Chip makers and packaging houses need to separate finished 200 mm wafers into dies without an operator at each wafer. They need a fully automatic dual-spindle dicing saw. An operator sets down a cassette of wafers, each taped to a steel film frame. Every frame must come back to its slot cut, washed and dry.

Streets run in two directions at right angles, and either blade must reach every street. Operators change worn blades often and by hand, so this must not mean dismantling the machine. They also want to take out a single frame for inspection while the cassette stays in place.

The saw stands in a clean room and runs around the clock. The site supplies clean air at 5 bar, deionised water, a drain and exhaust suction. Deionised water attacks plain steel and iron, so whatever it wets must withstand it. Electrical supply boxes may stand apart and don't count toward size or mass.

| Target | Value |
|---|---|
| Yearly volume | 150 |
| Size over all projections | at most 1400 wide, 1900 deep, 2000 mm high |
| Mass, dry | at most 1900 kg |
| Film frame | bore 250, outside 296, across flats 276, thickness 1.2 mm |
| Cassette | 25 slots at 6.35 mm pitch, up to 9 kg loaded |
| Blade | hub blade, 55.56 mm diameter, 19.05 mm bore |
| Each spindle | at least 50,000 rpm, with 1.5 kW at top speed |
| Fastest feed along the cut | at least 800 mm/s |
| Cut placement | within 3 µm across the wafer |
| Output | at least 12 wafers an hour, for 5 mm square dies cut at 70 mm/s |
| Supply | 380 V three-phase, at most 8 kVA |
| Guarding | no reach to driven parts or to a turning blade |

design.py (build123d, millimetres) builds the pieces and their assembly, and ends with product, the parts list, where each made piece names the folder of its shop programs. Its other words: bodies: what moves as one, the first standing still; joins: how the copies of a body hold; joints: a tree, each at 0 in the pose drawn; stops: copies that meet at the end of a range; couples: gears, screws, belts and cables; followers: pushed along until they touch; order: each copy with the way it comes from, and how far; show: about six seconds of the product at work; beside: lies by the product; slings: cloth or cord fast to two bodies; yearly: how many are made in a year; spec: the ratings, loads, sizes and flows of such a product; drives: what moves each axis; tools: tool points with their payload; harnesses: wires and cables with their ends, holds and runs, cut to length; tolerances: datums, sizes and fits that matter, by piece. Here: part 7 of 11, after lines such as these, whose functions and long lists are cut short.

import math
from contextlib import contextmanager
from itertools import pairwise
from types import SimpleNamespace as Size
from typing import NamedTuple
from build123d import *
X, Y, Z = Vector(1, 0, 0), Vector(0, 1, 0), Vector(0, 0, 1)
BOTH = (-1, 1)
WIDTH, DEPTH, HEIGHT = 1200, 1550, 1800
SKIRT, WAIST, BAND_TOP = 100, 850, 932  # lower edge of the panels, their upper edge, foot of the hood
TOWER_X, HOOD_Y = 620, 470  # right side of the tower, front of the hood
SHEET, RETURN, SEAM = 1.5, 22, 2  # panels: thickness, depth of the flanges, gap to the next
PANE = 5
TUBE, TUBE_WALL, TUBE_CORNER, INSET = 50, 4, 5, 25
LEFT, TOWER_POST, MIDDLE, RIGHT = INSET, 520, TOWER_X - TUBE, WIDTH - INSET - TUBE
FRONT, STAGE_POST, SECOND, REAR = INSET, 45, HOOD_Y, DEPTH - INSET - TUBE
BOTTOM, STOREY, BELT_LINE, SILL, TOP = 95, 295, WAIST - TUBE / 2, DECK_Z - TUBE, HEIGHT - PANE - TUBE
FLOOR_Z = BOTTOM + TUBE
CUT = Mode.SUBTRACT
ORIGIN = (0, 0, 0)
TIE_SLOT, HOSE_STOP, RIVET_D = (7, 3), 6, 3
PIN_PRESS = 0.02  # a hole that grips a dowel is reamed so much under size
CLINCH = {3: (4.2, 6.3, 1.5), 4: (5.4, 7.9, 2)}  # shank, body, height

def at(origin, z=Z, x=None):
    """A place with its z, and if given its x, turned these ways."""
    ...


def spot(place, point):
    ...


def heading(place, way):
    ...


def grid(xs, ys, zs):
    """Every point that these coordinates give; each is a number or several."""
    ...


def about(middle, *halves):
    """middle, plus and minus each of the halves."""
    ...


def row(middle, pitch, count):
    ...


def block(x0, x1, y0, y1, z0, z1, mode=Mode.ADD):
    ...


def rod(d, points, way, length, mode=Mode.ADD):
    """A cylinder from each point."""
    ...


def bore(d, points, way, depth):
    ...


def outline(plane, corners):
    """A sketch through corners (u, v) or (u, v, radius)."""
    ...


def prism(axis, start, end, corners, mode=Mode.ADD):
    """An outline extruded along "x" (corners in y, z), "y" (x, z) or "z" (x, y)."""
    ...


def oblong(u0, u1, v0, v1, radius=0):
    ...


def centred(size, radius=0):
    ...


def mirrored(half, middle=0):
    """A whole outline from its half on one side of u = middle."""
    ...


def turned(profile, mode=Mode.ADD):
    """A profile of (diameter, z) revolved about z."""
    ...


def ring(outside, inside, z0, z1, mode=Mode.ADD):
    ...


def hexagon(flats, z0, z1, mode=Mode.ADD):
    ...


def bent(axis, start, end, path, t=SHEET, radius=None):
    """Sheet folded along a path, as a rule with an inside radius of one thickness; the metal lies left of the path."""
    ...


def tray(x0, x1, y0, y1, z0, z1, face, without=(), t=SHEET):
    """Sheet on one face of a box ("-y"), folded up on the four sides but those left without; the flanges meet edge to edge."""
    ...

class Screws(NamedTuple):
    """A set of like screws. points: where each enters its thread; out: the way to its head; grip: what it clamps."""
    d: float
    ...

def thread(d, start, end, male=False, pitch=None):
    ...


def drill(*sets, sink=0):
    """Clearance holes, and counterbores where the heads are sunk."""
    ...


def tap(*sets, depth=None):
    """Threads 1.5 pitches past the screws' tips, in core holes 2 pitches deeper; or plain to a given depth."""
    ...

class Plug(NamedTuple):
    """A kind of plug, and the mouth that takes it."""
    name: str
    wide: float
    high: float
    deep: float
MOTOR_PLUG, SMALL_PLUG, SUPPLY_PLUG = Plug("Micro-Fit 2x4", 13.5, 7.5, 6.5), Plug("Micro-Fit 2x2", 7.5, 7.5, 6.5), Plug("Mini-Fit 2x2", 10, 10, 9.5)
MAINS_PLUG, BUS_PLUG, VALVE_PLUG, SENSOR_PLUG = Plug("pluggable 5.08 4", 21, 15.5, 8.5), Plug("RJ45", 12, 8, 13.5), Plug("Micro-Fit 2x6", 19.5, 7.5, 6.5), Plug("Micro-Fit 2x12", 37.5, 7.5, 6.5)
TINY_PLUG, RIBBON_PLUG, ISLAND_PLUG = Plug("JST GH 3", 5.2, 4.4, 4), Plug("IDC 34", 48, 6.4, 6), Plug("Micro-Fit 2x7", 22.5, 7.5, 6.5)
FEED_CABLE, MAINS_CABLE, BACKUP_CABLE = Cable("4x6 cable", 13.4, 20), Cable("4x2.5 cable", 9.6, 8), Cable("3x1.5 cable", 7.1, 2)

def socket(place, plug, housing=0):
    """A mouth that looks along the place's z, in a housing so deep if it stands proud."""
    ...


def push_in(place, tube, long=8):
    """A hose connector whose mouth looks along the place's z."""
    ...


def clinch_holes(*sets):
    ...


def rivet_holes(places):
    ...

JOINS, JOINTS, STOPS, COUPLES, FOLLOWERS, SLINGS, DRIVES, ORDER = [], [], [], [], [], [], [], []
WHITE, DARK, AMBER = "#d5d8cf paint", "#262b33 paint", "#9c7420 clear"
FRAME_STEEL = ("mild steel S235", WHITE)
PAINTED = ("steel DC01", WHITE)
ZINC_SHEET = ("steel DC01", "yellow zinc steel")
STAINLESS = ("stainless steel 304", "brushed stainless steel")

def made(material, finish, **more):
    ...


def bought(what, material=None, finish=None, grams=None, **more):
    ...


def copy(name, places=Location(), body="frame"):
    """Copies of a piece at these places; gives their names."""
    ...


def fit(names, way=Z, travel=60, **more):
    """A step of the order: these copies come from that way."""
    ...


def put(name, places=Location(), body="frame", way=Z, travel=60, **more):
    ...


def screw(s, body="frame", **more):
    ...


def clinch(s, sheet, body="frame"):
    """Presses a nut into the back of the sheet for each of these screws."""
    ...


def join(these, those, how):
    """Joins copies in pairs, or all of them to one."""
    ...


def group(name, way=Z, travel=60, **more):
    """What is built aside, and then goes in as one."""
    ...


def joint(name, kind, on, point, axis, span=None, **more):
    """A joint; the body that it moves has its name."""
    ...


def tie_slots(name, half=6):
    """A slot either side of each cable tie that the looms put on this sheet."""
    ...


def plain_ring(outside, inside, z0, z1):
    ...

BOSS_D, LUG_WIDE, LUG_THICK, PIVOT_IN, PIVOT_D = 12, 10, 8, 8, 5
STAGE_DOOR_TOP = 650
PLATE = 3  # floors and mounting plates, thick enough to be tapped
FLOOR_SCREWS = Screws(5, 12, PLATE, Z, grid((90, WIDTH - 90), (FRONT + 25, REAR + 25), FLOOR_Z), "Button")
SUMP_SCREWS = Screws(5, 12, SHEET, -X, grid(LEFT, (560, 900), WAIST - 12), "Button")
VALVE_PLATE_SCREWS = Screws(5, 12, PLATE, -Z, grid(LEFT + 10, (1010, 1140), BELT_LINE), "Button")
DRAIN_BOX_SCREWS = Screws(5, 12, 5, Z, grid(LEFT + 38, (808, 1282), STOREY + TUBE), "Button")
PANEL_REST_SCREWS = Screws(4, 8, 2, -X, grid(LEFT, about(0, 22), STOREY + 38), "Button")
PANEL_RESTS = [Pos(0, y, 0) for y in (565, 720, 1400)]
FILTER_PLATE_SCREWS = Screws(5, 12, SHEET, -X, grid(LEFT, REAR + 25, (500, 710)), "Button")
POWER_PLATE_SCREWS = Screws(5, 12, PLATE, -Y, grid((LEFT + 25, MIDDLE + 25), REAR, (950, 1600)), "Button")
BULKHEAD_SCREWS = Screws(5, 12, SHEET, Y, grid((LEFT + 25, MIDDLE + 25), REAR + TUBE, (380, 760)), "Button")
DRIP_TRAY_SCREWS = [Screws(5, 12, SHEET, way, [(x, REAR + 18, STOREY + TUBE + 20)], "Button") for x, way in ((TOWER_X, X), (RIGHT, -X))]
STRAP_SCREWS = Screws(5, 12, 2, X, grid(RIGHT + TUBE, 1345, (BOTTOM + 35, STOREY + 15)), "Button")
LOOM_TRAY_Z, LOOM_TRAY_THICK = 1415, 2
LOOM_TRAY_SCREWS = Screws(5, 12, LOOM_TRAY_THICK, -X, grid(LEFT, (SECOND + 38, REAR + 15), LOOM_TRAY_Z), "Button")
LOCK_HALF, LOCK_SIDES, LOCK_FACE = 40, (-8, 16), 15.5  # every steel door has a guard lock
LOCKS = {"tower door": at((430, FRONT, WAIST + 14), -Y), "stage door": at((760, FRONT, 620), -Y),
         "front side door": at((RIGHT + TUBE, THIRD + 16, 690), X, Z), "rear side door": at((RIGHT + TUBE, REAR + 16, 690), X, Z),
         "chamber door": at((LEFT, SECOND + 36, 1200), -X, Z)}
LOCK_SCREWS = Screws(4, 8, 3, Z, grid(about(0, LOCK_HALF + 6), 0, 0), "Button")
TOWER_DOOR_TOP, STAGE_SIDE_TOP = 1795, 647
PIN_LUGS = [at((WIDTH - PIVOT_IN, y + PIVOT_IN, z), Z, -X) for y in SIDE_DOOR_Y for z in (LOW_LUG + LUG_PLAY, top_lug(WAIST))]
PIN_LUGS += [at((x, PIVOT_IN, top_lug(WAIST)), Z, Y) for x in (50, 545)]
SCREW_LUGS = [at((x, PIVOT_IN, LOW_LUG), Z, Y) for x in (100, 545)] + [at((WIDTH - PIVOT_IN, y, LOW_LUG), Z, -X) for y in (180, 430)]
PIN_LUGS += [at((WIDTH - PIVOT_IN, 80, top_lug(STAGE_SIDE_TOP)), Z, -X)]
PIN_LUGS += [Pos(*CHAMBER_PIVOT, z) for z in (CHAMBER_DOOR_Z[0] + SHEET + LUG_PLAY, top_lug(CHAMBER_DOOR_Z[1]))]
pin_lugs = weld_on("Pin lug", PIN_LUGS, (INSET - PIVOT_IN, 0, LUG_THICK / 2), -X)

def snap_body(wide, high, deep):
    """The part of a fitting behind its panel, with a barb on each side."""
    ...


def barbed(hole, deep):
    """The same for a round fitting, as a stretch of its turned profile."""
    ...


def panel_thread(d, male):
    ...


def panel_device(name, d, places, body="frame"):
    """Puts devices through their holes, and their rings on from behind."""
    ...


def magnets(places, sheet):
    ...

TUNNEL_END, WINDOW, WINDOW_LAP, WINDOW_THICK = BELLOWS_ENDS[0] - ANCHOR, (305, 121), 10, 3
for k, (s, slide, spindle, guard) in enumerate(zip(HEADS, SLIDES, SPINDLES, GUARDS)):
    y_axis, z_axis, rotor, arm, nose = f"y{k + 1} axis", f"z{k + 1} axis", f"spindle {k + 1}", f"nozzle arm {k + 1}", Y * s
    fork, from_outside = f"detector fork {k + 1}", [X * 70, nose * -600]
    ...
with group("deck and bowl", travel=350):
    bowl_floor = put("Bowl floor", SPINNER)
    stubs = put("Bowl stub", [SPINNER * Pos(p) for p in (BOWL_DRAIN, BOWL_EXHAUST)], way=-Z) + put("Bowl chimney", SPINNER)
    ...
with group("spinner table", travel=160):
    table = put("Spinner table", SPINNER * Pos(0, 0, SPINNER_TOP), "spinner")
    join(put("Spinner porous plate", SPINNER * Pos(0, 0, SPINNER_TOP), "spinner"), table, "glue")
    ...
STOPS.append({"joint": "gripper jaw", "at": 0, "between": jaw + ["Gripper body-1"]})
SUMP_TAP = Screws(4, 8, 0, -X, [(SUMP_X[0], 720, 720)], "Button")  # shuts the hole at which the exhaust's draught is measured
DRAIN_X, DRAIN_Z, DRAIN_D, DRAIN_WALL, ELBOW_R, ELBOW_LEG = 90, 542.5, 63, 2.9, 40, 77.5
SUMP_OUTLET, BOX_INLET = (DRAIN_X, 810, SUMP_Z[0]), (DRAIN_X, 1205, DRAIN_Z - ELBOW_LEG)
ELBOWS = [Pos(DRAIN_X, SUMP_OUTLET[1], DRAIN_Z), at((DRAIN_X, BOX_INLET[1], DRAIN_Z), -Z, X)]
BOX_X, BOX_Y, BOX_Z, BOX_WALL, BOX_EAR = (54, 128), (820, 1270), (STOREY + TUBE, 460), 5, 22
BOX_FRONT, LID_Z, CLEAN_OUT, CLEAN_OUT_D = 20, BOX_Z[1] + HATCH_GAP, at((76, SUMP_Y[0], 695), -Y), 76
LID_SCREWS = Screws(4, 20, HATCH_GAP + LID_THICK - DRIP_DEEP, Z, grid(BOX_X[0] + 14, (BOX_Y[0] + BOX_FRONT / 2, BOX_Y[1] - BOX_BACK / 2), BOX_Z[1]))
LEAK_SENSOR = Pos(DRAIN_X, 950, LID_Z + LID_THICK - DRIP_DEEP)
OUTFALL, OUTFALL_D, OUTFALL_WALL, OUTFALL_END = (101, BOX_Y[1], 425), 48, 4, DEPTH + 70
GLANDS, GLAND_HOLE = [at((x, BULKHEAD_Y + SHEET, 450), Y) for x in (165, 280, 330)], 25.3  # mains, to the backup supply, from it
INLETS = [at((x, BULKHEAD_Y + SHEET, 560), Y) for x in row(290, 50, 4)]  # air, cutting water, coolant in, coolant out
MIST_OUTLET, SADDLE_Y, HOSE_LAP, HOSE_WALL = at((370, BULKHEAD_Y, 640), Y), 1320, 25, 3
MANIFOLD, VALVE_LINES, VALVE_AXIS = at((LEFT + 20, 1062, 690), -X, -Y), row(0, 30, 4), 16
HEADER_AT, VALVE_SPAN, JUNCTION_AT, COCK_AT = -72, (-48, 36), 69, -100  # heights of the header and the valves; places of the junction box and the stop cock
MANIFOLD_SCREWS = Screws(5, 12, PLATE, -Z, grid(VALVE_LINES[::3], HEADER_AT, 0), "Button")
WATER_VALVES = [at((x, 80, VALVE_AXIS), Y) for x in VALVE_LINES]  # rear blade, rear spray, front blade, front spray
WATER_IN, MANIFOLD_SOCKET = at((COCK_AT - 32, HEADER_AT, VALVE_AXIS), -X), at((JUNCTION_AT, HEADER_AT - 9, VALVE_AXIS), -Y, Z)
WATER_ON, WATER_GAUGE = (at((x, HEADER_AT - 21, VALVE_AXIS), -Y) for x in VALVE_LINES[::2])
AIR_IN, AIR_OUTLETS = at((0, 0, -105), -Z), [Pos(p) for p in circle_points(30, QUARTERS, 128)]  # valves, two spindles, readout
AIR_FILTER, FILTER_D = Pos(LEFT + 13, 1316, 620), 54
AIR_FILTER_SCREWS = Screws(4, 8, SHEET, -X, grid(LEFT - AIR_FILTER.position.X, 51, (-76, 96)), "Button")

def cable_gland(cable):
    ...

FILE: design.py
@bought("snap-in cable gland 25 with reducing seal, for cable 6 to 13", "pa6", "black plastic", 18)
def make_backup_gland():
    return cable_gland(BACKUP_CABLE.d)


@bought("weld-in bulkhead compression union for 10 mm tube", "stainless steel 304", "stainless steel", 45)
def make_inlet_union():
    with BuildPart() as part:
        rod(16, (0, 0, 16), -Z, 44)
        hexagon(19, 0, 5)
        Hole(3.25)
        for z, way in ((16, -Z), (-28, Z)):
            bore(10, (0, 0, z), way, HOSE_STOP)
    return part.part


@made("steel DC01", DARK)
def make_valve_plate():
    x, y, z = MANIFOLD.position
    foot = z + HEADER_AT - 12
    with BuildPart() as part:
        bent("y", y - 64, y + 90, [(x + PLATE, foot), (x + PLATE, BELT_LINE), (LEFT, BELT_LINE)], PLATE)
        prism("x", x, x + PLATE, [(y + 58, foot), (y + 90, foot), (y + 90, BELT_LINE - 25), (y + 58, BELT_LINE - 60, 10)], CUT)
        drill(VALVE_PLATE_SCREWS, MANIFOLD_SCREWS.on(MANIFOLD))
    return part.part


VALVE_SET = "water manifold with stop cock, four plug-in coaxial solenoid valves 24 V 4 W and four flow sensors, on one plug"


def union_nuts(places, flats, long):
    with BuildSketch(*[Plane(place) for place in places]) as nuts:
        RegularPolygon(flats / 2, 6, major_radius=False)
    extrude(nuts.sketch, amount=long / 2, both=True)


@bought(VALVE_SET, "stainless steel", "nickel", 820, threads=MANIFOLD_SCREWS.threads(12))
def make_water_manifold():
    low, high = VALVE_SPAN
    with BuildPart() as part:
        rod(14, WATER_IN.position + X * 10, X, JUNCTION_AT - WATER_IN.position.X - 10)  # header
        for x in VALVE_LINES:
            prism("z", 0, VALVE_AXIS + 10, oblong(*about(x, 9), *about(HEADER_AT, 11), 4))  # tee
        union_nuts([at((x, HEADER_AT, VALVE_AXIS), X) for x in row(-15, 30, 4) + about(COCK_AT, 17)], 19, 7)
        rod(11, grid(VALVE_LINES, HEADER_AT, VALVE_AXIS), Y, low - HEADER_AT)
        rod(15, grid(VALVE_LINES, high, VALVE_AXIS), Y, 32)  # flow sensors
        union_nuts([at(p, Y) for p in grid(VALVE_LINES, (low - 4, high + 4), VALVE_AXIS)], 17, 8)
        block(VALVE_LINES[0], JUNCTION_AT, high + 12, high + 20, 5, VALVE_AXIS - 4)  # wiring channel
        prism("y", HEADER_AT - 9, high + 22, oblong(*about(JUNCTION_AT, 6), *about(VALVE_AXIS, 9), 2))
        rod(22, (COCK_AT, HEADER_AT, 5), Z, 22)
        rod(8, (COCK_AT, HEADER_AT, 5), Z, 33)
        with Locations((COCK_AT, HEADER_AT, 35)), PolarLocations(0, 3, angular_range=180):
            Box(28, 6, 6)  # star knob
        for place, tube in ((WATER_IN, 10), (WATER_ON, 6), (WATER_GAUGE, 4), *[(valve, 6) for valve in WATER_VALVES]):
            push_in(place, tube, 12)
        socket(MANIFOLD_SOCKET, MOTOR_PLUG)
        tap(MANIFOLD_SCREWS, depth=12)
    return part.part


@bought(VALVE_SET, "pps and stainless steel", "#22359a plastic", 70)
def make_water_valve():
    long = VALVE_SPAN[1] - VALVE_SPAN[0]
    with BuildPart() as part:
        turned([(4, 0), (14, 0), (14, 6), (20, 9), (20, 52), (13, 57), (13, long), (4, long)])
    return part.part


@made(*PAINTED)
def make_filter_plate():
    with BuildPart() as part:
        prism("x", LEFT - SHEET, LEFT, oblong(1350, REAR + 40, 470, 740, 4))
        drill(FILTER_PLATE_SCREWS, AIR_FILTER_SCREWS.on(AIR_FILTER))
    return part.part


@bought("clean air filter 0.01 micron, 500 l/min, 10 bar, with brackets", "stainless steel", "stainless steel", 1100, threads=AIR_FILTER_SCREWS.threads(8))
def make_air_filter():
    head = FILTER_D + 6
    with BuildPart() as part:
        turned([(0, -90), (36, -90), (40, -86), (40, -62), (34, -62), (34, -58), (FILTER_D, -46, 12), (FILTER_D, 66), (head + 3, 66), (head + 3, 82), (FILTER_D, 82), (FILTER_D, 85),
                (head, 85), (head, 108), (head - 12, 114), (0, 114), (0, 112), (40, 112), (40, -44), (24, -56), (24, -89), (0, -89)])  # foot, bowl, ring nut and head
        with Locations((0, 0, 74)), PolarLocations(head / 2 + 2.5, 12):
            Cylinder(3, 16, mode=CUT)  # flutes of the ring nut
        union_nuts([Pos(0, 0, -93)], 19, 6)
        union_nuts([place * Pos(0, 0, -11) for place in AIR_OUTLETS], 14, 6)
        push_in(AIR_IN, 10, 15)
        for place, tube in zip(AIR_OUTLETS, (8, 6, 6, 4)):
            push_in(place, tube, 15)
        for x, y, z in AIR_FILTER_SCREWS.points:
            block(x, x + 10, 21 if z > 0 else 14, y + 8, *about(z, 8))
        tap(AIR_FILTER_SCREWS, depth=8)
    return part.part


@bought("self-adhesive slotted cable duct 25 x 40, 900 long", "pvc", "#8e9296 plastic", 330)
def make_cable_duct():
    x, z = LEFT + 16, STOREY + TUBE
    with BuildPart() as part:
        block(*about(x, 12.5), *about(990, 450), z, z + 40)
        block(*about(x, 10.5), *about(990, 450), z + 2, z + 40, CUT)
        with Locations(*grid(x, row(990, 25, 35), z + 25)):
            Box(30, 8, 30, mode=CUT)
    return part.part


@made(*ZINC_SHEET)
def make_panel_rest():
    with BuildPart() as part:
        bent("y", -35, 35, [(LEFT, STOREY + 26), (LEFT, STOREY + 56), (SHEET + 1, STOREY + 56)], 2)
        drill(PANEL_REST_SCREWS)
    return part.part


# ---------------------------------------------------------------- electrics: the bottom storey, and the power plate behind the bridge
SHELF, UNIT_HIGH = FLOOR_Z + PLATE, 140
# A tray under the spinner carries the wash pump and a leak sensor, and roofs the drive, terminals and boards below it
DRIP_TRAY_Y, DRIP_TRAY_Z = (1065, REAR + 35), (STOREY + TUBE, STOREY + TUBE + 30)
WET_FLOOR, RIM_TIES_Z = DRIP_TRAY_Z[0] + SHEET, DRIP_TRAY_Z[1] - 7
FLOORS_X = ((LEFT + TUBE + 1, MIDDLE - 2), (TOWER_X + 2, RIGHT - 1))
CASE_X, CASE_FOOT, FAN, FAN_DEEP = (100, 480), 14, 120, 38
CASES = {"Inverter case": Size(y=(965, 1360), fans=(1050, 1272)), "Supply case": Size(y=(690, 890), fans=(790,))}
FANS = {name: [at((CASE_X[0], y, SHELF + UNIT_HIGH / 2), -X) for y in c.fans] for name, c in CASES.items()}
CASE_SCREWS = {name: Screws(4, 8, SHEET, Z, grid(CASE_X[0] + 30, (c.y[0] - 8, c.y[1] + 8), SHELF), "Button") for name, c in CASES.items()}
FAN_SCREWS = Screws(4, 8, SHEET, Z, grid(about(0, 52.5), about(0, 52.5), 0), "Button")
FAN_OPENING, MESH_WIRE, MESH_PITCH = 112, 1, 3.5
POWER_Y, POWER_X, POWER_Z, BREAKER_Z = 1400, (90, 520), (900, 1650), 985
# The main breaker is worked and padlocked from outside the rear panel. Its two auxiliary poles cut the backup supply's output too.
BREAKER, BREAKER_HANDLE = (at((150, y, BREAKER_Z), Y, Z) for y in (POWER_Y, DEPTH + 6))
BREAKER_NOSE, HANDLE_STEM, HANDLE_HUB, HANDLE_LUG = (64, 64), 16, -22, (16, 0, -3)
MAIN_BREAKER = "main breaker 3 pole 20 A with 30 mA earth leakage trip, two ganged 10 A poles, earth terminal, and padlockable rotary handle on a raised front"
# boxed units, each with an ear at both ends: long, wide, high, and where they are screwed down
UNITS = {
    "Spindle inverter": ((220, 150, 110), [Pos(280, y, SHELF) for y in CASES["Inverter case"].fans]),
    "Control supply": ((215, 115, 50), [Pos(280, 790, SHELF)]),
    "Control computer": ((330, 300, 130), [Pos(280, 290, SHELF)]),
    "Servo drive": ((195, 120, 120), [at((x, POWER_Y, 1490), Y, Z) for x in (200, 400)] + [at((960, 1130, SHELF), Z, Y)]),
    "Field terminals": ((140, 70, 30), [at((858, 1147, SHELF), Z, Y)]),
    "Valve island": ((260, 80, 60), [Pos(900, 900, SHELF)]),
    "Wash pump": ((180, 90, 100), [Pos(760, 1300, WET_FLOOR)]),
    "Main breaker": ((130, 75, 68), [BREAKER]),
    "Mains filter": ((130, 60, 70), [at((250, POWER_Y, BREAKER_Z), Y, Z)]),
    "Backup breaker": ((96, 106, 60), [at((344, POWER_Y, BREAKER_Z), Y, Z)])}  # one to the backup supply, one from it
UNIT_SCREWS = {name: Screws(4, 8, 2, Z, grid(about(0, size[0] / 2 + 6), 0, 0), "Button") for name, (size, _) in UNITS.items()}


def on_end(name, end, across, up):
    """A place on one end of a boxed unit, looking outward."""
    return at((end * UNITS[name][0][0] / 2, across, up), X * end)


def on_top(name, along, across):
    return Pos(along, across, UNITS[name][0][2] + 8)


TERMINAL_PLUG = Plug("ferrule", 44, 8, 10)
VALVES = ("jaw", "lower lift", "lower hand", "upper lift", "upper hand", "clamps", "chuck", "rails", "spinner", "spinner lift", "pump", "dry air")  # hands, chuck and spinner have ejectors

SOCKETS = {
    "Spindle inverter": {name: (on_end("Spindle inverter", 1, v, z), plug) for name, v, z, plug in (("mains", 40, 25, MAINS_PLUG), ("motor", 40, 85, MAINS_PLUG), ("bus in", -50, 55, BUS_PLUG), ("bus out", -20, 55, BUS_PLUG))},
    "Control supply": {name: (on_end("Control supply", 1, v, 25), plug) for name, v, plug in (("mains", 40, MAINS_PLUG), ("out", 12, MAINS_PLUG), ("fans", -20, SUPPLY_PLUG), ("computer", -40, SUPPLY_PLUG))},
    "Control computer": {name: (on_end("Control computer", 1, v, z), plug) for name, v, z, plug in (
        ("supply", 125, 25, SUPPLY_PLUG), ("drive bus", 125, 60, BUS_PLUG), ("io bus", 90, 60, BUS_PLUG), ("camera", -20, 70, BUS_PLUG), ("head 1", -50, 70, VALVE_PLUG),
        ("head 2", -80, 70, VALVE_PLUG), ("screen", -125, 70, BUS_PLUG), ("screen supply", -125, 40, SMALL_PLUG), ("readouts", -75, 35, SENSOR_PLUG))},
    "Servo drive": {f"axis {k + 1}": (on_end("Servo drive", 1, v, 40), MOTOR_PLUG) for k, v in enumerate(row(0, 24, 4))} | {name: (on_end("Servo drive", end, v, z), plug) for name, end, v, z, plug in (
        ("mains", -1, 30, 30, MAINS_PLUG), ("safe", -1, -30, 75, MOTOR_PLUG), ("bus in", 1, -40, 100, BUS_PLUG), ("bus out", 1, 40, 100, BUS_PLUG), ("probe", 1, 0, 100, TINY_PLUG))},
    "Field terminals": {name: (Pos(0, v, 30), RIBBON_PLUG) for name, v in (("Input", -12), ("Output", -24))},
    "Valve island": {"coils": (on_end("Valve island", 1, 0, 30), ISLAND_PLUG)},
    "Main breaker": {name: (on_end("Main breaker", end, 0, z), TERMINAL_PLUG) for name, end, z in (("in", -1, 40), ("out", 1, 40), ("backup in", -1, 15), ("backup out", 1, 15))},
    "Backup breaker": {f"{line} {name}": (on_end("Backup breaker", end, v, 30), TERMINAL_PLUG) for line, v in zip(("feed", "return"), about(0, 28)) for name, end in (("in", 1), ("out", -1))},
    "Mains filter": {name: (on_end("Mains filter", 1, 0, z), TERMINAL_PLUG) for name, z in (("in", 25), ("out", 55))}}
PORTS = {
    "Valve island": {f"{name} {side}": (on_top("Valve island", x, v), 4) for name, x in zip(VALVES, row(0, 20, len(VALVES))) for side, v in zip("ab", about(20, 8))}
    | {"air": (at((-138, 15, 30), -X), 8), "gauge": (at((-138, -20, 30), -X), 4)},
    "Wash pump": {name: (on_top("Wash pump", x, v), tube) for name, x, v, tube in (("air", -60, -12, 4), ("gauge", -60, 12, 4), ("in", 30, 0, 6), ("out", 65, 0, 4))}}
FIELD_ROWS, FIELD_PITCH, FIELD_WAYS = {"Input": Pos(0, 28, 30), "Output": Pos(0, 14, 30)}, 3.5, 34
DIN_RAIL, DIN_LONG = at((sum(POWER_X) / 2, POWER_Y, 1220), Y, X), 400  # top-hat rail 35 x 7.5, IEC 60715
# what is clipped to it: wide, high, deep, terminals on each side, and where
DIN_DEVICES = {"Contactor": ((45, 85, 100, 5), (-55, -5)), "Safety relay": ((45, 100, 115, 12), (-160, -110)), "Terminal row": ((150, 48, 50, 24), (105,))}
EARTH_SCREW = Screws(5, 12, 1, Y, [(485, POWER_Y, 1100)], "Button")
DIN_SCREWS = Screws(4, 8, 1, Z, grid(about(0, 190), 0, 0), "Button")
IO_SIZE, IO_THICK, IO_RISE, IO_SPACER, IO_CHANNELS = (118, 60), 1.6, 8, 18, 16
INPUT_BOARD = at((1090, 1130, SHELF + 85), X, Y)
OUTPUT_BOARD = INPUT_BOARD * Pos(0, 0, -IO_SPACER - IO_THICK)
IO_SCREWS = Screws(3, 8, IO_THICK, Z, grid(about(0, 54.5), (-25, 6), 0), "Button")
SUPPLY_PEGS, BUS_PEGS, BUS_PEG_HALF = grid((-52, -36), 26.3, 0), grid((19.5, 39.5), -25, 0), 6.35  # where the sockets are keyed into the boards
IO_BRACKET_SCREWS = Screws(4, 8, SHEET, Z, grid(1044, about(1130, 40), SHELF), "Button")


def plate_screws(*names):
    return [UNIT_SCREWS[name].on(place) for name in names for place in UNITS[name][1]]


def floor(name, xs, *tapped):
    with BuildPart() as part:
        prism("z", FLOOR_Z, SHELF, oblong(*xs, FRONT + 5, REAR + TUBE - 5, 5))
        prism("z", FLOOR_Z, SHELF, oblong(TOWER_POST - 2, TOWER_X, 0, FRONT + TUBE + 2, 3), CUT)
        drill(FLOOR_SCREWS)
        tie_slots(name)
        tap(*tapped, depth=PLATE)
    return part.part


@made(*ZINC_SHEET)
def make_left_floor():
    return floor("Left floor", FLOORS_X[0], *CASE_SCREWS.values(), *plate_screws("Spindle inverter", "Control supply", "Control computer"))


@made(*ZINC_SHEET)
def make_right_floor():
    return floor("Right floor", FLOORS_X[1], IO_BRACKET_SCREWS, *plate_screws("Servo drive", "Field terminals", "Valve island"))


@made(*STAINLESS)
def make_drip_tray():  # its corners are seal-welded
    with BuildPart() as part:
        tray(TOWER_X, RIGHT, *DRIP_TRAY_Y, *DRIP_TRAY_Z, "-z")
        drill(*DRIP_TRAY_SCREWS)
        clinch_holes(*plate_screws("Wash pump"))
        tie_slots("Drip tray")
    return part.part


def case_hood(name):
    """One blank: top, two sides with feet, and a front with a round opening for each fan."""
    (a, b), foot = CASES[name].y, SHELF + SHEET
    with BuildPart() as part:
        tray(CASE_X[0] - SHEET, CASE_X[1], a, b, foot + 2 * SHEET, SHELF + UNIT_HIGH, "+z", ["+x"])
        for path in ([(b + CASE_FOOT, foot), (b, foot), (b, foot + 10)], [(a, foot + 10), (a, foot), (a - CASE_FOOT, foot)]):
            bent("x", CASE_X[0] + 0.1, CASE_X[1], path)
        drill(CASE_SCREWS[name], FAN_SCREWS.on(*FANS[name]))
        bore(FAN_OPENING, [fan.position for fan in FANS[name]], -X, SHEET)
    return part.part


@made(*ZINC_SHEET)
def make_inverter_case():
    return case_hood("Inverter case")


@made(*ZINC_SHEET)
def make_supply_case():
    return case_hood("Supply case")


@bought("all-metal axial fan 120 x 38 with tapped lugs and a wire-mesh guard, 24 V 6 W", "aluminium", "#8c857a paint", 480, threads=FAN_SCREWS.threads(8))
def make_case_fan():
    with BuildPart() as part:
        prism("z", -FAN_DEEP, 0, oblong(*about(0, FAN / 2), *about(0, FAN / 2), 5))
        ring(FAN - 4, 50, -FAN_DEEP, 0, CUT)
        bore(FAN - 4, ORIGIN, -Z, 5)
        with Locations(*[Pos(0, 0, -FAN_DEEP / 2) * Rot(0, 0, a) * Pos(41, 0, 0) * Rot(40, 0, 0) for a in range(0, 360, 72)]):
            Box(35, 26, 1.5)
        for layer, turn in enumerate((0, 90)):  # the guard's two layers of wires
            with BuildSketch(Plane.XY.offset(-layer * MESH_WIRE).rotated((0, 0, turn))), GridLocations(MESH_PITCH, 0, 32, 1):
                Rectangle(MESH_WIRE, FAN - 2)
            extrude(amount=-MESH_WIRE)
        tap(FAN_SCREWS, depth=8)
    return part.part


def unit_box(name):
    long, wide, high = UNITS[name][0]
    prism("z", 0, high, oblong(*about(0, long / 2), *about(0, wide / 2), 2))
    prism("z", 0, 2, oblong(*about(0, long / 2 + 12), *about(0, wide / 2 - 3), 2))
    drill(UNIT_SCREWS[name])
    for place, plug in SOCKETS.get(name, {}).values():
        socket(place, plug)
    for place, tube in PORTS.get(name, {}).values():
        push_in(place, tube)


def finned_unit(name):
    long, wide, high = UNITS[name][0]
    with BuildPart() as part:
        unit_box(name)
        with Locations(*grid(0, row(0, 10, wide // 10 - 2), high)):
            Box(long - 40, 5, 16, mode=CUT)
    return part.part


@bought("high-frequency spindle inverter 200 V 3 phase, 2.2 kW, 1000 Hz", "aluminium and abs", "#3a3d42 plastic", 2800)
def make_spindle_inverter():
    return finned_unit("Spindle inverter")


@bought("enclosed power supply 200 V to 24 V, 13 A, 320 W, three fused outputs", "aluminium", "aluminium", 900)
def make_control_supply():
    return finned_unit("Control supply")


@bought("industrial computer with motion and image boards, 24 V 90 W", "steel", "yellow zinc steel", 7000)
def make_control_computer():
    return finned_unit("Control computer")


@bought("servo drive for four axes of 0.4 kW, 200 V, fused, with safe torque off", "aluminium and pc", "black plastic", 2500)
def make_servo_drive():
    return finned_unit("Servo drive")


@bought("interface module, two 34-way ribbon headers to spring terminals, 1 A a way", "pa6", "#8e9296 plastic", 220)
def make_field_terminals():
    with BuildPart() as part:
        unit_box("Field terminals")
        for place in FIELD_ROWS.values():
            bore(2.4, [spot(place, (x, 0, 0)) for x in row(0, FIELD_PITCH, FIELD_WAYS)], -Z, 8)
    return part.part


@bought("valve island with eight solenoid valves and four vacuum ejectors, 24 V 1 W each, 7 bar", "aluminium and pbt", "#b9bcbd plastic", 1500)
def make_valve_island():
    _, wide, high = UNITS["Valve island"][0]
    with BuildPart() as part:
        unit_box("Valve island")
        with Locations(*grid(row(0, 20, len(VALVES) + 1), 0, high)):
            Box(1.5, wide, high, mode=CUT)
        rod(5, grid(row(0, 20, len(VALVES)), -25, high), Z, 2)  # hand overrides
    return part.part


@bought("air-driven high-pressure water pump 20:1, 100 bar, 0.4 l/min", "stainless steel and aluminium", "stainless steel", 3800)
def make_wash_pump():
    long, wide, high = UNITS["Wash pump"][0]
    with BuildPart() as part:
        unit_box("Wash pump")
        for s in BOTH:  # the wet end is slimmer than the air motor
            block(0, long / 2, s * 22, s * wide / 2, 10, high, CUT)
    return part.part


def handle_stem(play=0):
    return [(0, HANDLE_HUB - play), (HANDLE_STEM + 4 + play, HANDLE_HUB - play), (HANDLE_STEM + 4 + play, play - 12), (HANDLE_STEM + play, play - 12), (HANDLE_STEM + play, 0)]


@bought(MAIN_BREAKER, "pa6", "#3a3d42 plastic", 1000)
def make_main_breaker():
    front = BREAKER_HANDLE.position.Y - POWER_Y
    with BuildPart() as part:
        unit_box("Main breaker")
        prism("z", 60, front, centred(BREAKER_NOSE, 5))
        turned([(d, front + z) for d, z in handle_stem(0.1)] + [(0, front)], CUT)
        with BuildSketch(Plane.XY.offset(front + HANDLE_LUG[2])):  # from on to off
            SlotArc(Edge.make_circle(HANDLE_LUG[0], start_angle=0, end_angle=90), 4.1)
        extrude(amount=6, mode=CUT)
    return part.part


@bought(MAIN_BREAKER, "pa6", "#d8283c plastic", 35)
def make_breaker_handle():
    with BuildPart() as part:
        turned([*handle_stem(), (56, 0), (56, 6, 2), (0, 6)])
        prism("z", 6, 28, oblong(-26, 26, -7, 7, 5))
        rod(4, HANDLE_LUG, Z, 6)
        bore(7, (14, -7, 18), Y, 14)  # for the padlock
    return part.part


@bought("two circuit breakers 2 pole 10 A with 30 mA earth leakage trips, on one base with earth terminals", "pa6", "#3a3d42 plastic", 520)
def make_backup_breaker():
    with BuildPart() as part:
        unit_box("Backup breaker")
        for v in about(0, 28):
            block(-6, 6, *about(v, 5), 50, 70)
    return part.part


@bought("mains filter 3 phase 250 V 30 A", "steel", "zinc steel", 1400)
def make_mains_filter():
    with BuildPart() as part:
        unit_box("Mains filter")
    return part.part


@made(*ZINC_SHEET)
def make_power_plate():
    (a, b), web = POWER_X, POWER_Y - PLATE
    with BuildPart() as part:
        bent("z", *POWER_Z, [(LEFT + 10, REAR - PLATE), (a, REAR - PLATE), (a, web), (b, web), (b, REAR - PLATE), (TOWER_X - 10, REAR - PLATE)], PLATE)
        drill(POWER_PLATE_SCREWS)
        tie_slots("Power plate")
        tap(DIN_SCREWS.on(DIN_RAIL), EARTH_SCREW, *plate_screws("Main breaker", "Mains filter", "Backup breaker", "Servo drive"), depth=PLATE)
    return part.part


@bought(f"top-hat rail 35 x 7.5, {DIN_LONG} long", "steel", "zinc steel", 140)
def make_din_rail():
    with BuildPart() as part:
        prism("x", *about(0, DIN_LONG / 2), mirrored([(13.5, 0), (13.5, 6.5), (17.5, 6.5), (17.5, 7.5), (12.5, 7.5), (12.5, 1)]))
        drill(DIN_SCREWS)
    return part.part


def din_terminals(name, side):
    """Where the wires go into a device, from above (1) or from below (-1)."""
    wide, high, deep, poles = DIN_DEVICES[name][0]
    return grid(row(0, wide / poles, poles), -side * high / 2, 0.7 * deep - 10)


def din_device(name):
    wide, high, deep, poles = DIN_DEVICES[name][0]
    with BuildPart() as part:
        prism("x", *about(0, wide / 2), mirrored([(17.5, 7.5), (17.5, 6.5), (15, 6.5), (15, 3), (high / 2, 3), (high / 2, 0.7 * deep), (high / 4, 0.7 * deep), (high / 4, deep)]))
        bore(4, grid(row(0, wide / poles, poles), about(0, 3 * high / 8), 0.7 * deep), -Z, 6)
        for side in BOTH:
            bore(0.75 * wide / poles, din_terminals(name, side), Y * side, 8)
    return part.part


@bought("contactor 3 pole 32 A, coil 24 V, clips on a top-hat rail", "pa6", "#c9cbc8 plastic", 420)
def make_contactor():
    return din_device("Contactor")


@bought("safety relay 24 V, 2 channels, with instant and timed outputs, clips on a top-hat rail", "pa6", "#e8cf1c plastic", 200)
def make_safety_relay():
    return din_device("Safety relay")


@bought("row of 24 terminals 6 mm2, 15 of them fuse terminals 16 A for the five branches, with bridges and end stops, clips on a top-hat rail", "pa6", "#8e9296 plastic", 260)
def make_terminal_row():
    return din_device("Terminal row")


@made(*ZINC_SHEET)
def make_io_bracket():
    x, y, z = OUTPUT_BOARD.position
    back = x - IO_RISE
    with BuildPart() as part:
        bent("y", *about(y + 6, 70), [(back - 28, SHELF), (back + SHEET, SHELF), (back + SHEET, z + 30)])
        bore(CLINCH[3][0], IO_SCREWS.on(OUTPUT_BOARD).points, -X, IO_RISE)
        drill(IO_BRACKET_SCREWS)
    return part.part


@bought(f"STANDOFF M3x{IO_RISE}")
def make_board_standoff():
    return plain_ring(CLINCH[3][0], 3, 0, IO_RISE)


@bought(f"hexagon spacer M3 x {IO_SPACER}, male and female", "brass", "brass", 3, threads=[thread(3, ORIGIN, (0, 0, -6), True), thread(3, (0, 0, IO_SPACER), (0, 0, IO_SPACER - 7))])
def make_board_spacer():
    with BuildPart() as part:
        hexagon(5.5, 0, IO_SPACER)
        rod(3, ORIGIN, -Z, 6)
        bore(3, (0, 0, IO_SPACER), -Z, 7)
    return part.part


def io_board():
    with BuildPart() as part:
        prism("z", 0, IO_THICK, oblong(*about(0, IO_SIZE[0] / 2), *about(0, IO_SIZE[1] / 2)))
        bore(3.2, IO_SCREWS.points, Z, IO_THICK)
        bore(3, SUPPLY_PEGS, Z, IO_THICK)
        for x, y, _ in BUS_PEGS:
            bore(3.25, grid(about(x, BUS_PEG_HALF), y, 0), Z, IO_THICK)
    return part.part


@made("FR4", "green plastic")
def make_input_board():
    return io_board()


@made("FR4", "green plastic")
def make_output_board():
    return io_board()


@made(*ZINC_SHEET)
def make_loom_tray():
    with BuildPart() as part:
        prism("x", LEFT - LOOM_TRAY_THICK, LEFT, oblong(SECOND + 28, REAR + 25, *about(LOOM_TRAY_Z, 50), 5))
        drill(LOOM_TRAY_SCREWS)
        tie_slots("Loom tray")
    return part.part


@made(*ZINC_SHEET)
def make_cable_strap():
    with BuildPart() as part:
        prism("x", RIGHT + TUBE, RIGHT + TUBE + 2, oblong(*about(1345, 11), BOTTOM + 22, STOREY + 28, 2))
        drill(STRAP_SCREWS)
    return part.part


for side, points in (("Left", FLOOR_SCREWS.points[:2]), ("Right", FLOOR_SCREWS.points[2:])):
    put(f"{side} floor", way=Y, travel=DEPTH)
    screw(FLOOR_SCREWS._replace(points=points), path=[Z * 14, Y * -DEPTH])
put("Power plate", path=[Y * -5, X * -700])
screw(POWER_PLATE_SCREWS, path=[Y * -100, X * -700])
for kind, (_, places) in UNITS.items():
    for place in places * (kind != "Wash pump"):
        way = Y if place.position.Z > SHELF or kind == "Field terminals" else X + Y / 25 if place.position.X > TOWER_X else -X
        handle = copy("Breaker handle", BREAKER_HANDLE, "main breaker") if place is BREAKER else []
        fit(copy(kind, place) + handle, path=[heading(place, Z) * 4, way * 500])
        screw(UNIT_SCREWS[kind].on(place), **({"path": [Z * 130, X * 400]} if kind == "Field terminals" else {}))
screw(EARTH_SCREW)
put("Din rail", DIN_RAIL, way=Y)
screw(DIN_SCREWS.on(DIN_RAIL))
for kind, (_, xs) in DIN_DEVICES.items():
    join(put(kind, [DIN_RAIL * Pos(x, 0, 0) for x in xs], way=Y), ["Din rail-1"], "snap")
for kind in CASES:
    with group(kind.lower(), path=[Z * 4, X * -500]):
        put(kind)
        put("Case fan", FANS[kind], way=X)
        screw(FAN_SCREWS.on(*FANS[kind]))
    screw(CASE_SCREWS[kind], path=[Z * 10, X * -200])
with group("io unit", path=[Z * 4, X * 200]):
    bracket = put("Io bracket")
    join(put("Board standoff", [OUTPUT_BOARD * Pos(x, y, -IO_RISE) for x, y, _ in IO_SCREWS.points], way=-X), bracket, "press")
    put("Output board", OUTPUT_BOARD, way=X)
    put("Board spacer", [OUTPUT_BOARD * Pos(x, y, IO_THICK) for x, y, _ in IO_SCREWS.points], way=X)
    put("Input board", INPUT_BOARD, way=X)
    screw(IO_SCREWS.on(INPUT_BOARD))
screw(IO_BRACKET_SCREWS, path=[Z * 130, X * 200])
with group("drip tray", Y, 500):
    drip_tray, (pump_screws,) = put("Drip tray"), plate_screws("Wash pump")
    clinch(pump_screws, drip_tray)
    put("Wash pump", UNITS["Wash pump"][1])
    screw(pump_screws)  # with thread sealant
    join(put("Leak sensor", Pos(720, 1420, WET_FLOOR)), drip_tray, "glue")
for s in DRIP_TRAY_SCREWS:
    screw(s, path=[s.out * (s.length + 1), Z * 30, Y * 100])
put("Loom tray", way=-X)
screw(LOOM_TRAY_SCREWS)
put("Cable strap", way=X)
screw(STRAP_SCREWS)
join(put("Cable duct", way=-X), ["Frame left rail-1"], "glue")
with group("drain box", path=[Z * 45, X * -200]):
    box_floor, box_sides = put("Drain box floor"), put("Drain box side", [Pos(x, 0, 0) for x in (BOX_X[0], BOX_X[1] - BOX_WALL)])
    box_ends = put("Drain box front") + put("Drain box back")
    join(box_sides + box_ends, box_floor, "glue")
    join(box_ends + box_ends[::-1], box_sides * 2, "glue")
screw(DRAIN_BOX_SCREWS, path=[Z * 60, X * -100])
duct = put("Exhaust duct", path=[X * -40, Y * -100, X * -200])
with group("sump", -X, 200):
    sump = put("Sump")
    clinch(SUMP_TAP, sump)
    screw(SUMP_TAP)
    sump_wall, spigot = put("Sump wall"), put("Sump spigot", Pos(SUMP_OUTLET), way=-Z)
    join(sump_wall + spigot + put("Sump lid") * 2, sump * 3 + sump_wall, "weld")
    elbows = put("Drain elbow", ELBOWS[0], way=-Z)
    hose = put("Drain hose", at((DRAIN_X, (SUMP_OUTLET[1] + BOX_INLET[1]) / 2, DRAIN_Z), Y), way=Y)
    elbows += put("Drain elbow", ELBOWS[1], way=Y)
    lid = put("Drain box lid", way=-Z)
    join(elbows + put("Leak sensor", LEAK_SENSOR, path=[Z * 13, X * -80]) + put("Drain box gasket", way=-Z), spigot + lid * 3, "glue")
    join(elbows, hose, "press")
    join(put("Sump plug", CLEAN_OUT, way=-Y), sump_wall, "snap")
screw(SUMP_SCREWS)
screw(LID_SCREWS, path=[Z * 33, X * -100])
join(duct, sump_wall, "weld")
outfall = put("Outfall pipe", at(OUTFALL, Y), way=Y, travel=300)
bowl_hoses = put("Bowl drain hose", in_place="threaded") + put("Bowl exhaust hose", in_place="threaded")
join(bowl_hoses[:1], outfall, "glue")
with group("bulkhead", Y, 150):
    bulkhead = put("Bulkhead")
    mist_outlet = put("Bowl stub", MIST_OUTLET, way=Y)
    join(mist_outlet, bulkhead, "weld")
    join(put("Inlet union", INLETS, way=Y), bulkhead, "weld")
    join(put("Supply gland", GLANDS[0], way=Y) + put("Backup gland", GLANDS[1:], way=Y), bulkhead, "snap")
join(stubs[:2] + mist_outlet, bowl_hoses + bowl_hoses[1:], "press")
screw(BULKHEAD_SCREWS)
join(put("Outfall socket", at((OUTFALL[0], OUTFALL_END, OUTFALL[2]), Y), way=Y) + box_ends[1:], outfall, "glue")
with group("valves", -X):
    put("Valve plate")
    fit(copy("Water manifold", MANIFOLD) + copy("Water valve", [MANIFOLD * at((x, VALVE_SPAN[0], VALVE_AXIS), Y) for x in VALVE_LINES]), -X)
    screw(MANIFOLD_SCREWS.on(MANIFOLD))
screw(VALVE_PLATE_SCREWS, path=[Z * -14, X * -100])
with group("air filter", -X, 100):
    put("Filter plate")
    put("Air filter", AIR_FILTER, way=X)
    screw(AIR_FILTER_SCREWS.on(AIR_FILTER))
screw(FILTER_PLATE_SCREWS)
put("Panel rest", PANEL_RESTS, way=-X)
screw(PANEL_REST_SCREWS.on(*PANEL_RESTS))

# ---------------------------------------------------------------- how the steel doors hang
def pivot_holes(x, y, z0, z1):
    bore(PIVOT_D + 0.2, (x, y, z0), Z, z1 - z0)


def lug_slots(xs, ys, z0, z1):
    """Where the lugs pass through a door's flange as it opens; their ends stop it at 90 degrees."""
    for z in ((z0 + SHEET, z0 + 13), (z1 - 13, z1 - SHEET)):
        block(*xs, *ys, *z, CUT)


def hang(name, door, lugs, x, y, z0, z1, axis, **low_pin):
    """Pins a door to its two lugs."""
    join(put("Dowel pin", Pos(x, y, z0), way=-Z, travel=12, **low_pin) + put("Dowel pin", Pos(x, y, z1 - 10), travel=12), lugs, "press")
    joint(name, "hinge", "frame", (x, y, (z0 + z1) / 2), axis, [0, 90], holds_by="hand")
    STOPS.extend([{"joint": name, "at": 0, "between": locks[name]}, {"joint": name, "at": 90, "between": door + lugs[:1]}])


def armature(name, door):
    locks[name] += put("Door switch target", LOCKS[name] * at((0, sum(LOCK_SIDES) / 2, INSET - SHEET + PANE), Y, Z), name, heading(LOCKS[name], -Z))
    join(locks[name][1:], door, "glue")


locks = {}
for kind, place in LOCKS.items():
    locks[kind] = put("Door interlock", place, way=heading(place, Z))
    screw(LOCK_SCREWS.on(place))

# ---------------------------------------------------------------- front panel, with the utility panel behind its flap
FLAP_X, FLAP_Z, FLAP_WINDOW, FLAP_PIVOT, FLAP_RETURN = (52, 506), (616, 798), at((283.5, SHEET, 722.5), Y), (7, 621), 14
POCKET_X, POCKET_Z, POCKET_DEEP, POCKET_EAR = (158, 434), (190, 306), 25, 13
POCKET_RIVETS = [at(p, -Y) for p in grid((POCKET_X[0] - 7.5, POCKET_X[1] + 7.5), -SHEET, (POCKET_Z[0] + 20, POCKET_Z[1] - 20))]
UTILITY_TILT = math.radians(30)
UTILITY = at((0, 41, 663), Vector(0, -math.cos(UTILITY_TILT), math.sin(UTILITY_TILT)))
READOUTS = [UTILITY * Pos(p) for p in grid(row(280.5, 45, 4), 0, 0) + grid(row(258, 45, 3), 64, 0)]  # four vacuums, three pressures
LAMPS = [UTILITY * Pos(x, 44.5, 0) for x in about(164, 15.5)]
KEY_SWITCH, GAUGE, REGULATOR = (UTILITY * Pos(x, v, 0) for x, v in ((164, 12), (405, 61), (405, 0)))
INSTRUMENT_PLATE, INSTRUMENT_WINDOW = (119, 458, -36, 90), (135, 442, -22, 85)
INSTRUMENT_SCREWS = Screws(4, 8, SHEET, Z, grid((126, 451), (-30, 82), -SHEET), "Button")
READOUT_HOLE, READOUT_PORT, READOUT_LEAD = 36, at((0, 8, -33), -Z), at((0, -9, -25), -Z)
GAUGE_PORT, REGULATOR_PORTS = at((0, 0, -24), -Z), [at((x, 0, -50), -Z) for x in about(0, 5)]
FLAP_LUGS = [at((x + s, *FLAP_PIVOT), X * s, Y) for x, s in zip(FLAP_X, BOTH)]
FRONT_PANEL_SCREWS, STAGE_SIDE_SCREWS = (Screws(5, 12, SHEET, -Z, [lug.position for lug in lugs], "Button") for lugs in (SCREW_LUGS[:2], SCREW_LUGS[2:]))


@made(*PAINTED)
def make_front_panel():
    with BuildPart() as part:
        tray(0, TOWER_X, 0, RETURN, SKIRT, WAIST, "-y")
        block(TOWER_X - SHEET, TOWER_X, RETURN, 31, STAGE_DOOR_TOP + 5, WAIST - 2)
        prism("y", 0, SHEET, oblong(FLAP_X[0] - SEAM, FLAP_X[1] + SEAM, FLAP_Z[0] - SEAM, FLAP_Z[1] + SEAM), CUT)
        for place in PIN_LUGS[4:6]:
            pivot_holes(*place.position, WAIST)
        drill(FRONT_PANEL_SCREWS)
        rivet_holes(POCKET_RIVETS)
    return part.part


@made(*PAINTED)
def make_utility_flap():
    with BuildPart() as part:
        tray(*FLAP_X, 0, FLAP_RETURN, *FLAP_Z, "-y", ["-z", "+z"])
        extrude(outline(Plane(FLAP_WINDOW), centred(WINDOW, 1)), amount=-SHEET, mode=CUT)
        bore(PIVOT_D + 0.2, (0, *FLAP_PIVOT), X, TOWER_X)
    return part.part


@made(*FRAME_STEEL)
def make_flap_lug():
    with BuildPart() as part:
        block(SHEET - FLAP_PIVOT[0], 6, -8, 8, 0, LUG_THICK)
        Hole((PIVOT_D - PIN_PRESS) / 2)
    return part.part


@made("steel DC01", "#a9acb0 paint")
def make_utility_panel():
    (_, y0, z0), (_, y1, z1) = spot(UTILITY, (0, -41, -SHEET)), spot(UTILITY, (0, 140, -SHEET))
    with BuildPart() as part:
        bent("x", LEFT + TUBE + 2, 475, [(y1, z1), (y0, z0), (y0, 603), (SHEET, 603), (SHEET, 578)], PLATE)
        extrude(outline(Plane(UTILITY), oblong(*INSTRUMENT_WINDOW, 5)), amount=-SHEET - PLATE, mode=CUT)
        tap(INSTRUMENT_SCREWS.on(UTILITY), depth=PLATE)
    return part.part


@made("steel DC01", "#a9acb0 paint")
def make_instrument_plate():
    flat = UTILITY.inverse()
    with BuildPart() as part:
        prism("z", -SHEET, 0, oblong(*INSTRUMENT_PLATE, 2))
        for d, places in ((16.2, LAMPS + [GAUGE]), (22.3, [KEY_SWITCH, REGULATOR])):
            bore(d, [(flat * place).position for place in places], -Z, SHEET)
        with Locations(*[flat * place for place in READOUTS]):
            Box(READOUT_HOLE, READOUT_HOLE, 10, mode=CUT)
        drill(INSTRUMENT_SCREWS)
    return part.part


@bought("digital pressure switch with readout in a 40 mm snap-in bezel, 24 V, -1 to 10 bar", "pbt", "#bdb9ad plastic", 45)
def make_pressure_readout():
    with BuildPart() as part:
        prism("z", 0, 4, oblong(-20, 20, -20, 20, 1.5))
        prism("z", 4, 7, oblong(-15, 15, -15, 15, 1))
        snap_body(READOUT_HOLE, READOUT_HOLE, 25)
        block(-12, 12, -3, 12, 6, 7, CUT)
        for x in row(0, 8.5, 3):  # keys
            block(*about(x, 3.5), -12, -6, 7, 7.8)
        push_in(READOUT_PORT, 4)
    return part.part


@bought("snap-in pilot lamp 16 mm, green, 24 V LED", "pc", "#7ddc1e plastic", 10)
def make_pilot_lamp():
    with BuildPart() as part:
        turned([(0, -32), *barbed(16.2, 32), (22, 0), (22, 4), (17, 4), (17, 11, 6), (0, 11)])
    return part.part

@bought("main key switch 22 mm, off, on and start, with its key, 24 V", "pa6", "black plastic", 58, threads=panel_thread(22, True))
def make_main_key_switch():
    with BuildPart() as part:
        turned([(0, -45), (22, -45), (22, 0), (30, 0), (30, 9, 2), (19, 9), (19, 12), (0, 12)])
        prism("x", -1, 1, mirrored([(4, 12), (4, 16), (11, 19, 3), (11, 34, 6)]))
    return part.part


@bought("panel pressure gauge 50, 0 to 160 bar, back entry", "steel and brass", "chrome", 90, threads=panel_thread(16, True))
def make_wash_gauge():
    with BuildPart() as part:
        turned([(0, -24), (10, -24), (10, -14), (16, -14), (16, 0), (52, 0), (52, 14, 2), (44, 14), (44, 11), (0, 11)])
        with Locations((0, 0, 11)), PolarLocations(19, 11, -45, 297):
            Box(4, 0.7, 0.6, mode=CUT)
        prism("z", 11, 11.6, [(-1.5, -4), (1.5, -4), (0, 17)])
        bore(4, GAUGE_PORT.position, Z, 10)
    return part.part


@bought("panel air regulator, 0.5 to 8.5 bar, 500 l/min", "aluminium and acetal", "#44474c plastic", 160, threads=panel_thread(22, True))
def make_air_regulator():
    with BuildPart() as part:
        turned([(0, -50), (22, -50), (22, 0), (36, 0), (36, 6), (28, 6), (27, 28, 3), (0, 28)])
        with Locations((0, 0, 20)), PolarLocations(14.5, 12):
            Box(3, 2, 18, mode=CUT)
        ring(21, 20, 27.5, 28, CUT)
        block(-0.5, 0.5, -10, 10, 27.5, 28, CUT)
        bore(4, [place.position for place in REGULATOR_PORTS], Z, 10)
    return part.part


@made(*STAINLESS)
def make_document_pocket():
    (a, b), (low, top) = POCKET_X, POCKET_Z
    with BuildPart() as part:
        bent("z", low + 2 * SHEET, top, [(a - POCKET_EAR, -SHEET), (a, -SHEET), (a, -POCKET_DEEP), (b, -POCKET_DEEP), (b, -SHEET), (b + POCKET_EAR, -SHEET)])
        bent("x", a + 2 * SHEET, b - 2 * SHEET, [(-POCKET_DEEP, top), (-POCKET_DEEP, low), (-0.5, low)])
        prism("y", -POCKET_DEEP, -POCKET_DEEP + SHEET, mirrored([(22, top - 33, 18), (39, top + 1)], (a + b) / 2), CUT)
        rivet_holes(POCKET_RIVETS)
    return part.part


with group("front panel", -Y, 200):
    panel = put("Front panel")
    put("Document pocket", way=-Y)
    put("Rivet", POCKET_RIVETS, way=-Y, travel=8)
    flap_lugs = put("Flap lug", FLAP_LUGS, way=Y)
    join(flap_lugs + put("Utility panel", way=Y), panel, "weld")
    put("Instrument plate", UTILITY, way=-Y, travel=100)
    screw(INSTRUMENT_SCREWS.on(UTILITY))
    flap_magnet = magnets([at((460, SHEET, FLAP_Z[1] - 8), -Y)], panel)
    join(put("Pressure readout", READOUTS, way=heading(UTILITY, Z)) + put("Pilot lamp", LAMPS, way=heading(UTILITY, Z)), ["Instrument plate-1"], "snap")
    panel_device("Wash gauge", 16, [GAUGE])
    panel_device("Main key switch", 22, [KEY_SWITCH])
    panel_device("Air regulator", 22, [REGULATOR])
    with group("utility flap", -Y):
        flap = put("Utility flap", body="utility flap")
        join(put("Window pane", FLAP_WINDOW, "utility flap", Y), flap, "glue")
    for place, lug_copy in zip(FLAP_LUGS, flap_lugs):
        join(put("Dowel pin", place * Pos(0, 0, -3), way=heading(place, Z), travel=12), [lug_copy], "press")
join(put("Dowel pin", [Pos(p.position.X, PIVOT_IN, WAIST - 10) for p in PIN_LUGS[4:6]], travel=12), pin_lugs[4:6], "press")
screw(FRONT_PANEL_SCREWS)
joint("utility flap", "hinge", "frame", (sum(FLAP_X) / 2, *FLAP_PIVOT), X, [0, 90], holds_by=flap_magnet + flap)
STOPS.extend([{"joint": "utility flap", "at": 0, "between": flap + flap_magnet}, {"joint": "utility flap", "at": 90, "between": flap + panel}])

# ---------------------------------------------------------------- tower: door with the screen, corner post, side
TOWER_DOOR_X, TOWER_FOOT, POST_DEEP, POST_TOP = 501, WAIST + SEAM, 142, 1797
SCREEN = at((269, 0, 1400), -Y)
SCREEN_SIZE, BEZEL_SLOPE, BEZEL_SIZE, BEZEL_PROUD = (304, 228), 15, (406, 317), 25  # 15 inch
SCREEN_SCREWS = Screws(4, 12, SHEET + 2, -Z, grid(about(0, 176), about(0, 110), 0), "Button")
GRIP_Z, GRIP_PROUD, GRIP_ROUND = (1585, 1610), 35, 6
GRIP_SCREWS = Screws(5, 12, SHEET, Y, grid((100, 400), 0, 1602), "Button")
STOP_BUTTON, EARTH_SOCKET, HOLE_PLUG = at((561, 0, 1540), -Y), at((561, 0, 1280), -Y), at((TOWER_X, 91, 1367), X)
SOCKETS["Monitor"] = {name: (at((x, -131, -25), -Y), plug) for name, x, plug in (("screen", -145, BUS_PLUG), ("screen supply", -125, SMALL_PLUG))}
MONITOR = "open-frame touch monitor 15 inch, 24 V 18 W"


@made("steel DC01", DARK)
def make_tower_door():
    with BuildPart() as part:
        tray(0, TOWER_DOOR_X, 0, RETURN, TOWER_FOOT, TOWER_DOOR_TOP, "-y")
        lug_slots((0, 5), (2 * SHEET, INSET), TOWER_FOOT, TOWER_DOOR_TOP)
        pivot_holes(PIVOT_IN, PIVOT_IN, TOWER_FOOT, TOWER_DOOR_TOP)
        with Locations(SCREEN):
            Box(SCREEN_SIZE[0] + 14, SCREEN_SIZE[1] + 14, 10, mode=CUT)
        drill(SCREEN_SCREWS.on(SCREEN), GRIP_SCREWS)
    return part.part


@made("ABS", "#30353e plastic")
def make_screen_bezel():
    with BuildPart() as part:
        prism("z", 0, BEZEL_PROUD, centred(BEZEL_SIZE, 4))
        chamfer(part.edges().group_by(Axis.Z)[-1], 2)
        prism("z", 0, 5, centred([v + 18 for v in SCREEN_SIZE], 5), CUT)
        prism("z", 5, BEZEL_PROUD, centred(SCREEN_SIZE, 3), CUT)
        loft([outline(Plane.XY.offset(BEZEL_PROUD - BEZEL_SLOPE + rise), centred([v + 2 * rise for v in SCREEN_SIZE], 3)) for rise in (0, BEZEL_SLOPE)], mode=CUT)
        tap(SCREEN_SCREWS)
    return part.part


@bought(MONITOR, "steel", "zinc steel", 2300)
def make_monitor():
    with BuildPart() as part:
        prism("z", -SCREEN_SCREWS.grip, -SHEET, centred((368, 262), 3))
        prism("z", -42, -SHEET, centred((334, 262), 3))
        for place, plug in SOCKETS["Monitor"].values():
            socket(place, plug)
        drill(SCREEN_SCREWS)
    return part.part


@bought(MONITOR, "glass", "#9a8b7c plastic", 600)
def make_monitor_screen():
    with BuildPart() as part:
        prism("z", -SHEET, 4.5, centred([v + 12 for v in SCREEN_SIZE]))
    return part.part


@made("ABS", "#262b33 plastic")
def make_door_grip():
    with BuildPart() as part:
        prism("z", *GRIP_Z, [(14, 0), (14, -GRIP_PROUD, 30), (TOWER_DOOR_X - 4, -GRIP_PROUD, 30), (TOWER_DOOR_X - 4, 0)])
        fillet([e for e in part.edges().filter_by(Plane.XY) if e.center().Y < -1], GRIP_ROUND)
        prism("z", GRIP_Z[0], GRIP_Z[0] + 11, oblong(50, TOWER_DOOR_X - 40, -24, -6, 8), CUT)  # for the fingers
        tap(GRIP_SCREWS)
    return part.part


@bought("self-adhesive card holder A6", "pvc", "#d9dbd6 plastic", 30)
def make_card_holder():
    with BuildPart() as part:
        prism("y", -3, 0, oblong(304, 458, 1129, 1236, 3))
        prism("y", -3, -2, oblong(310, 452, 1135, 1230, 1), CUT)
    return part.part


@bought("self-adhesive hook 30", "stainless steel", "stainless steel", 6)
def make_strap_hook():
    with BuildPart() as part:
        bent("x", 231, 245, [(-12, 1634), (-12, 1622), (0, 1622), (0, 1652)])
    return part.part
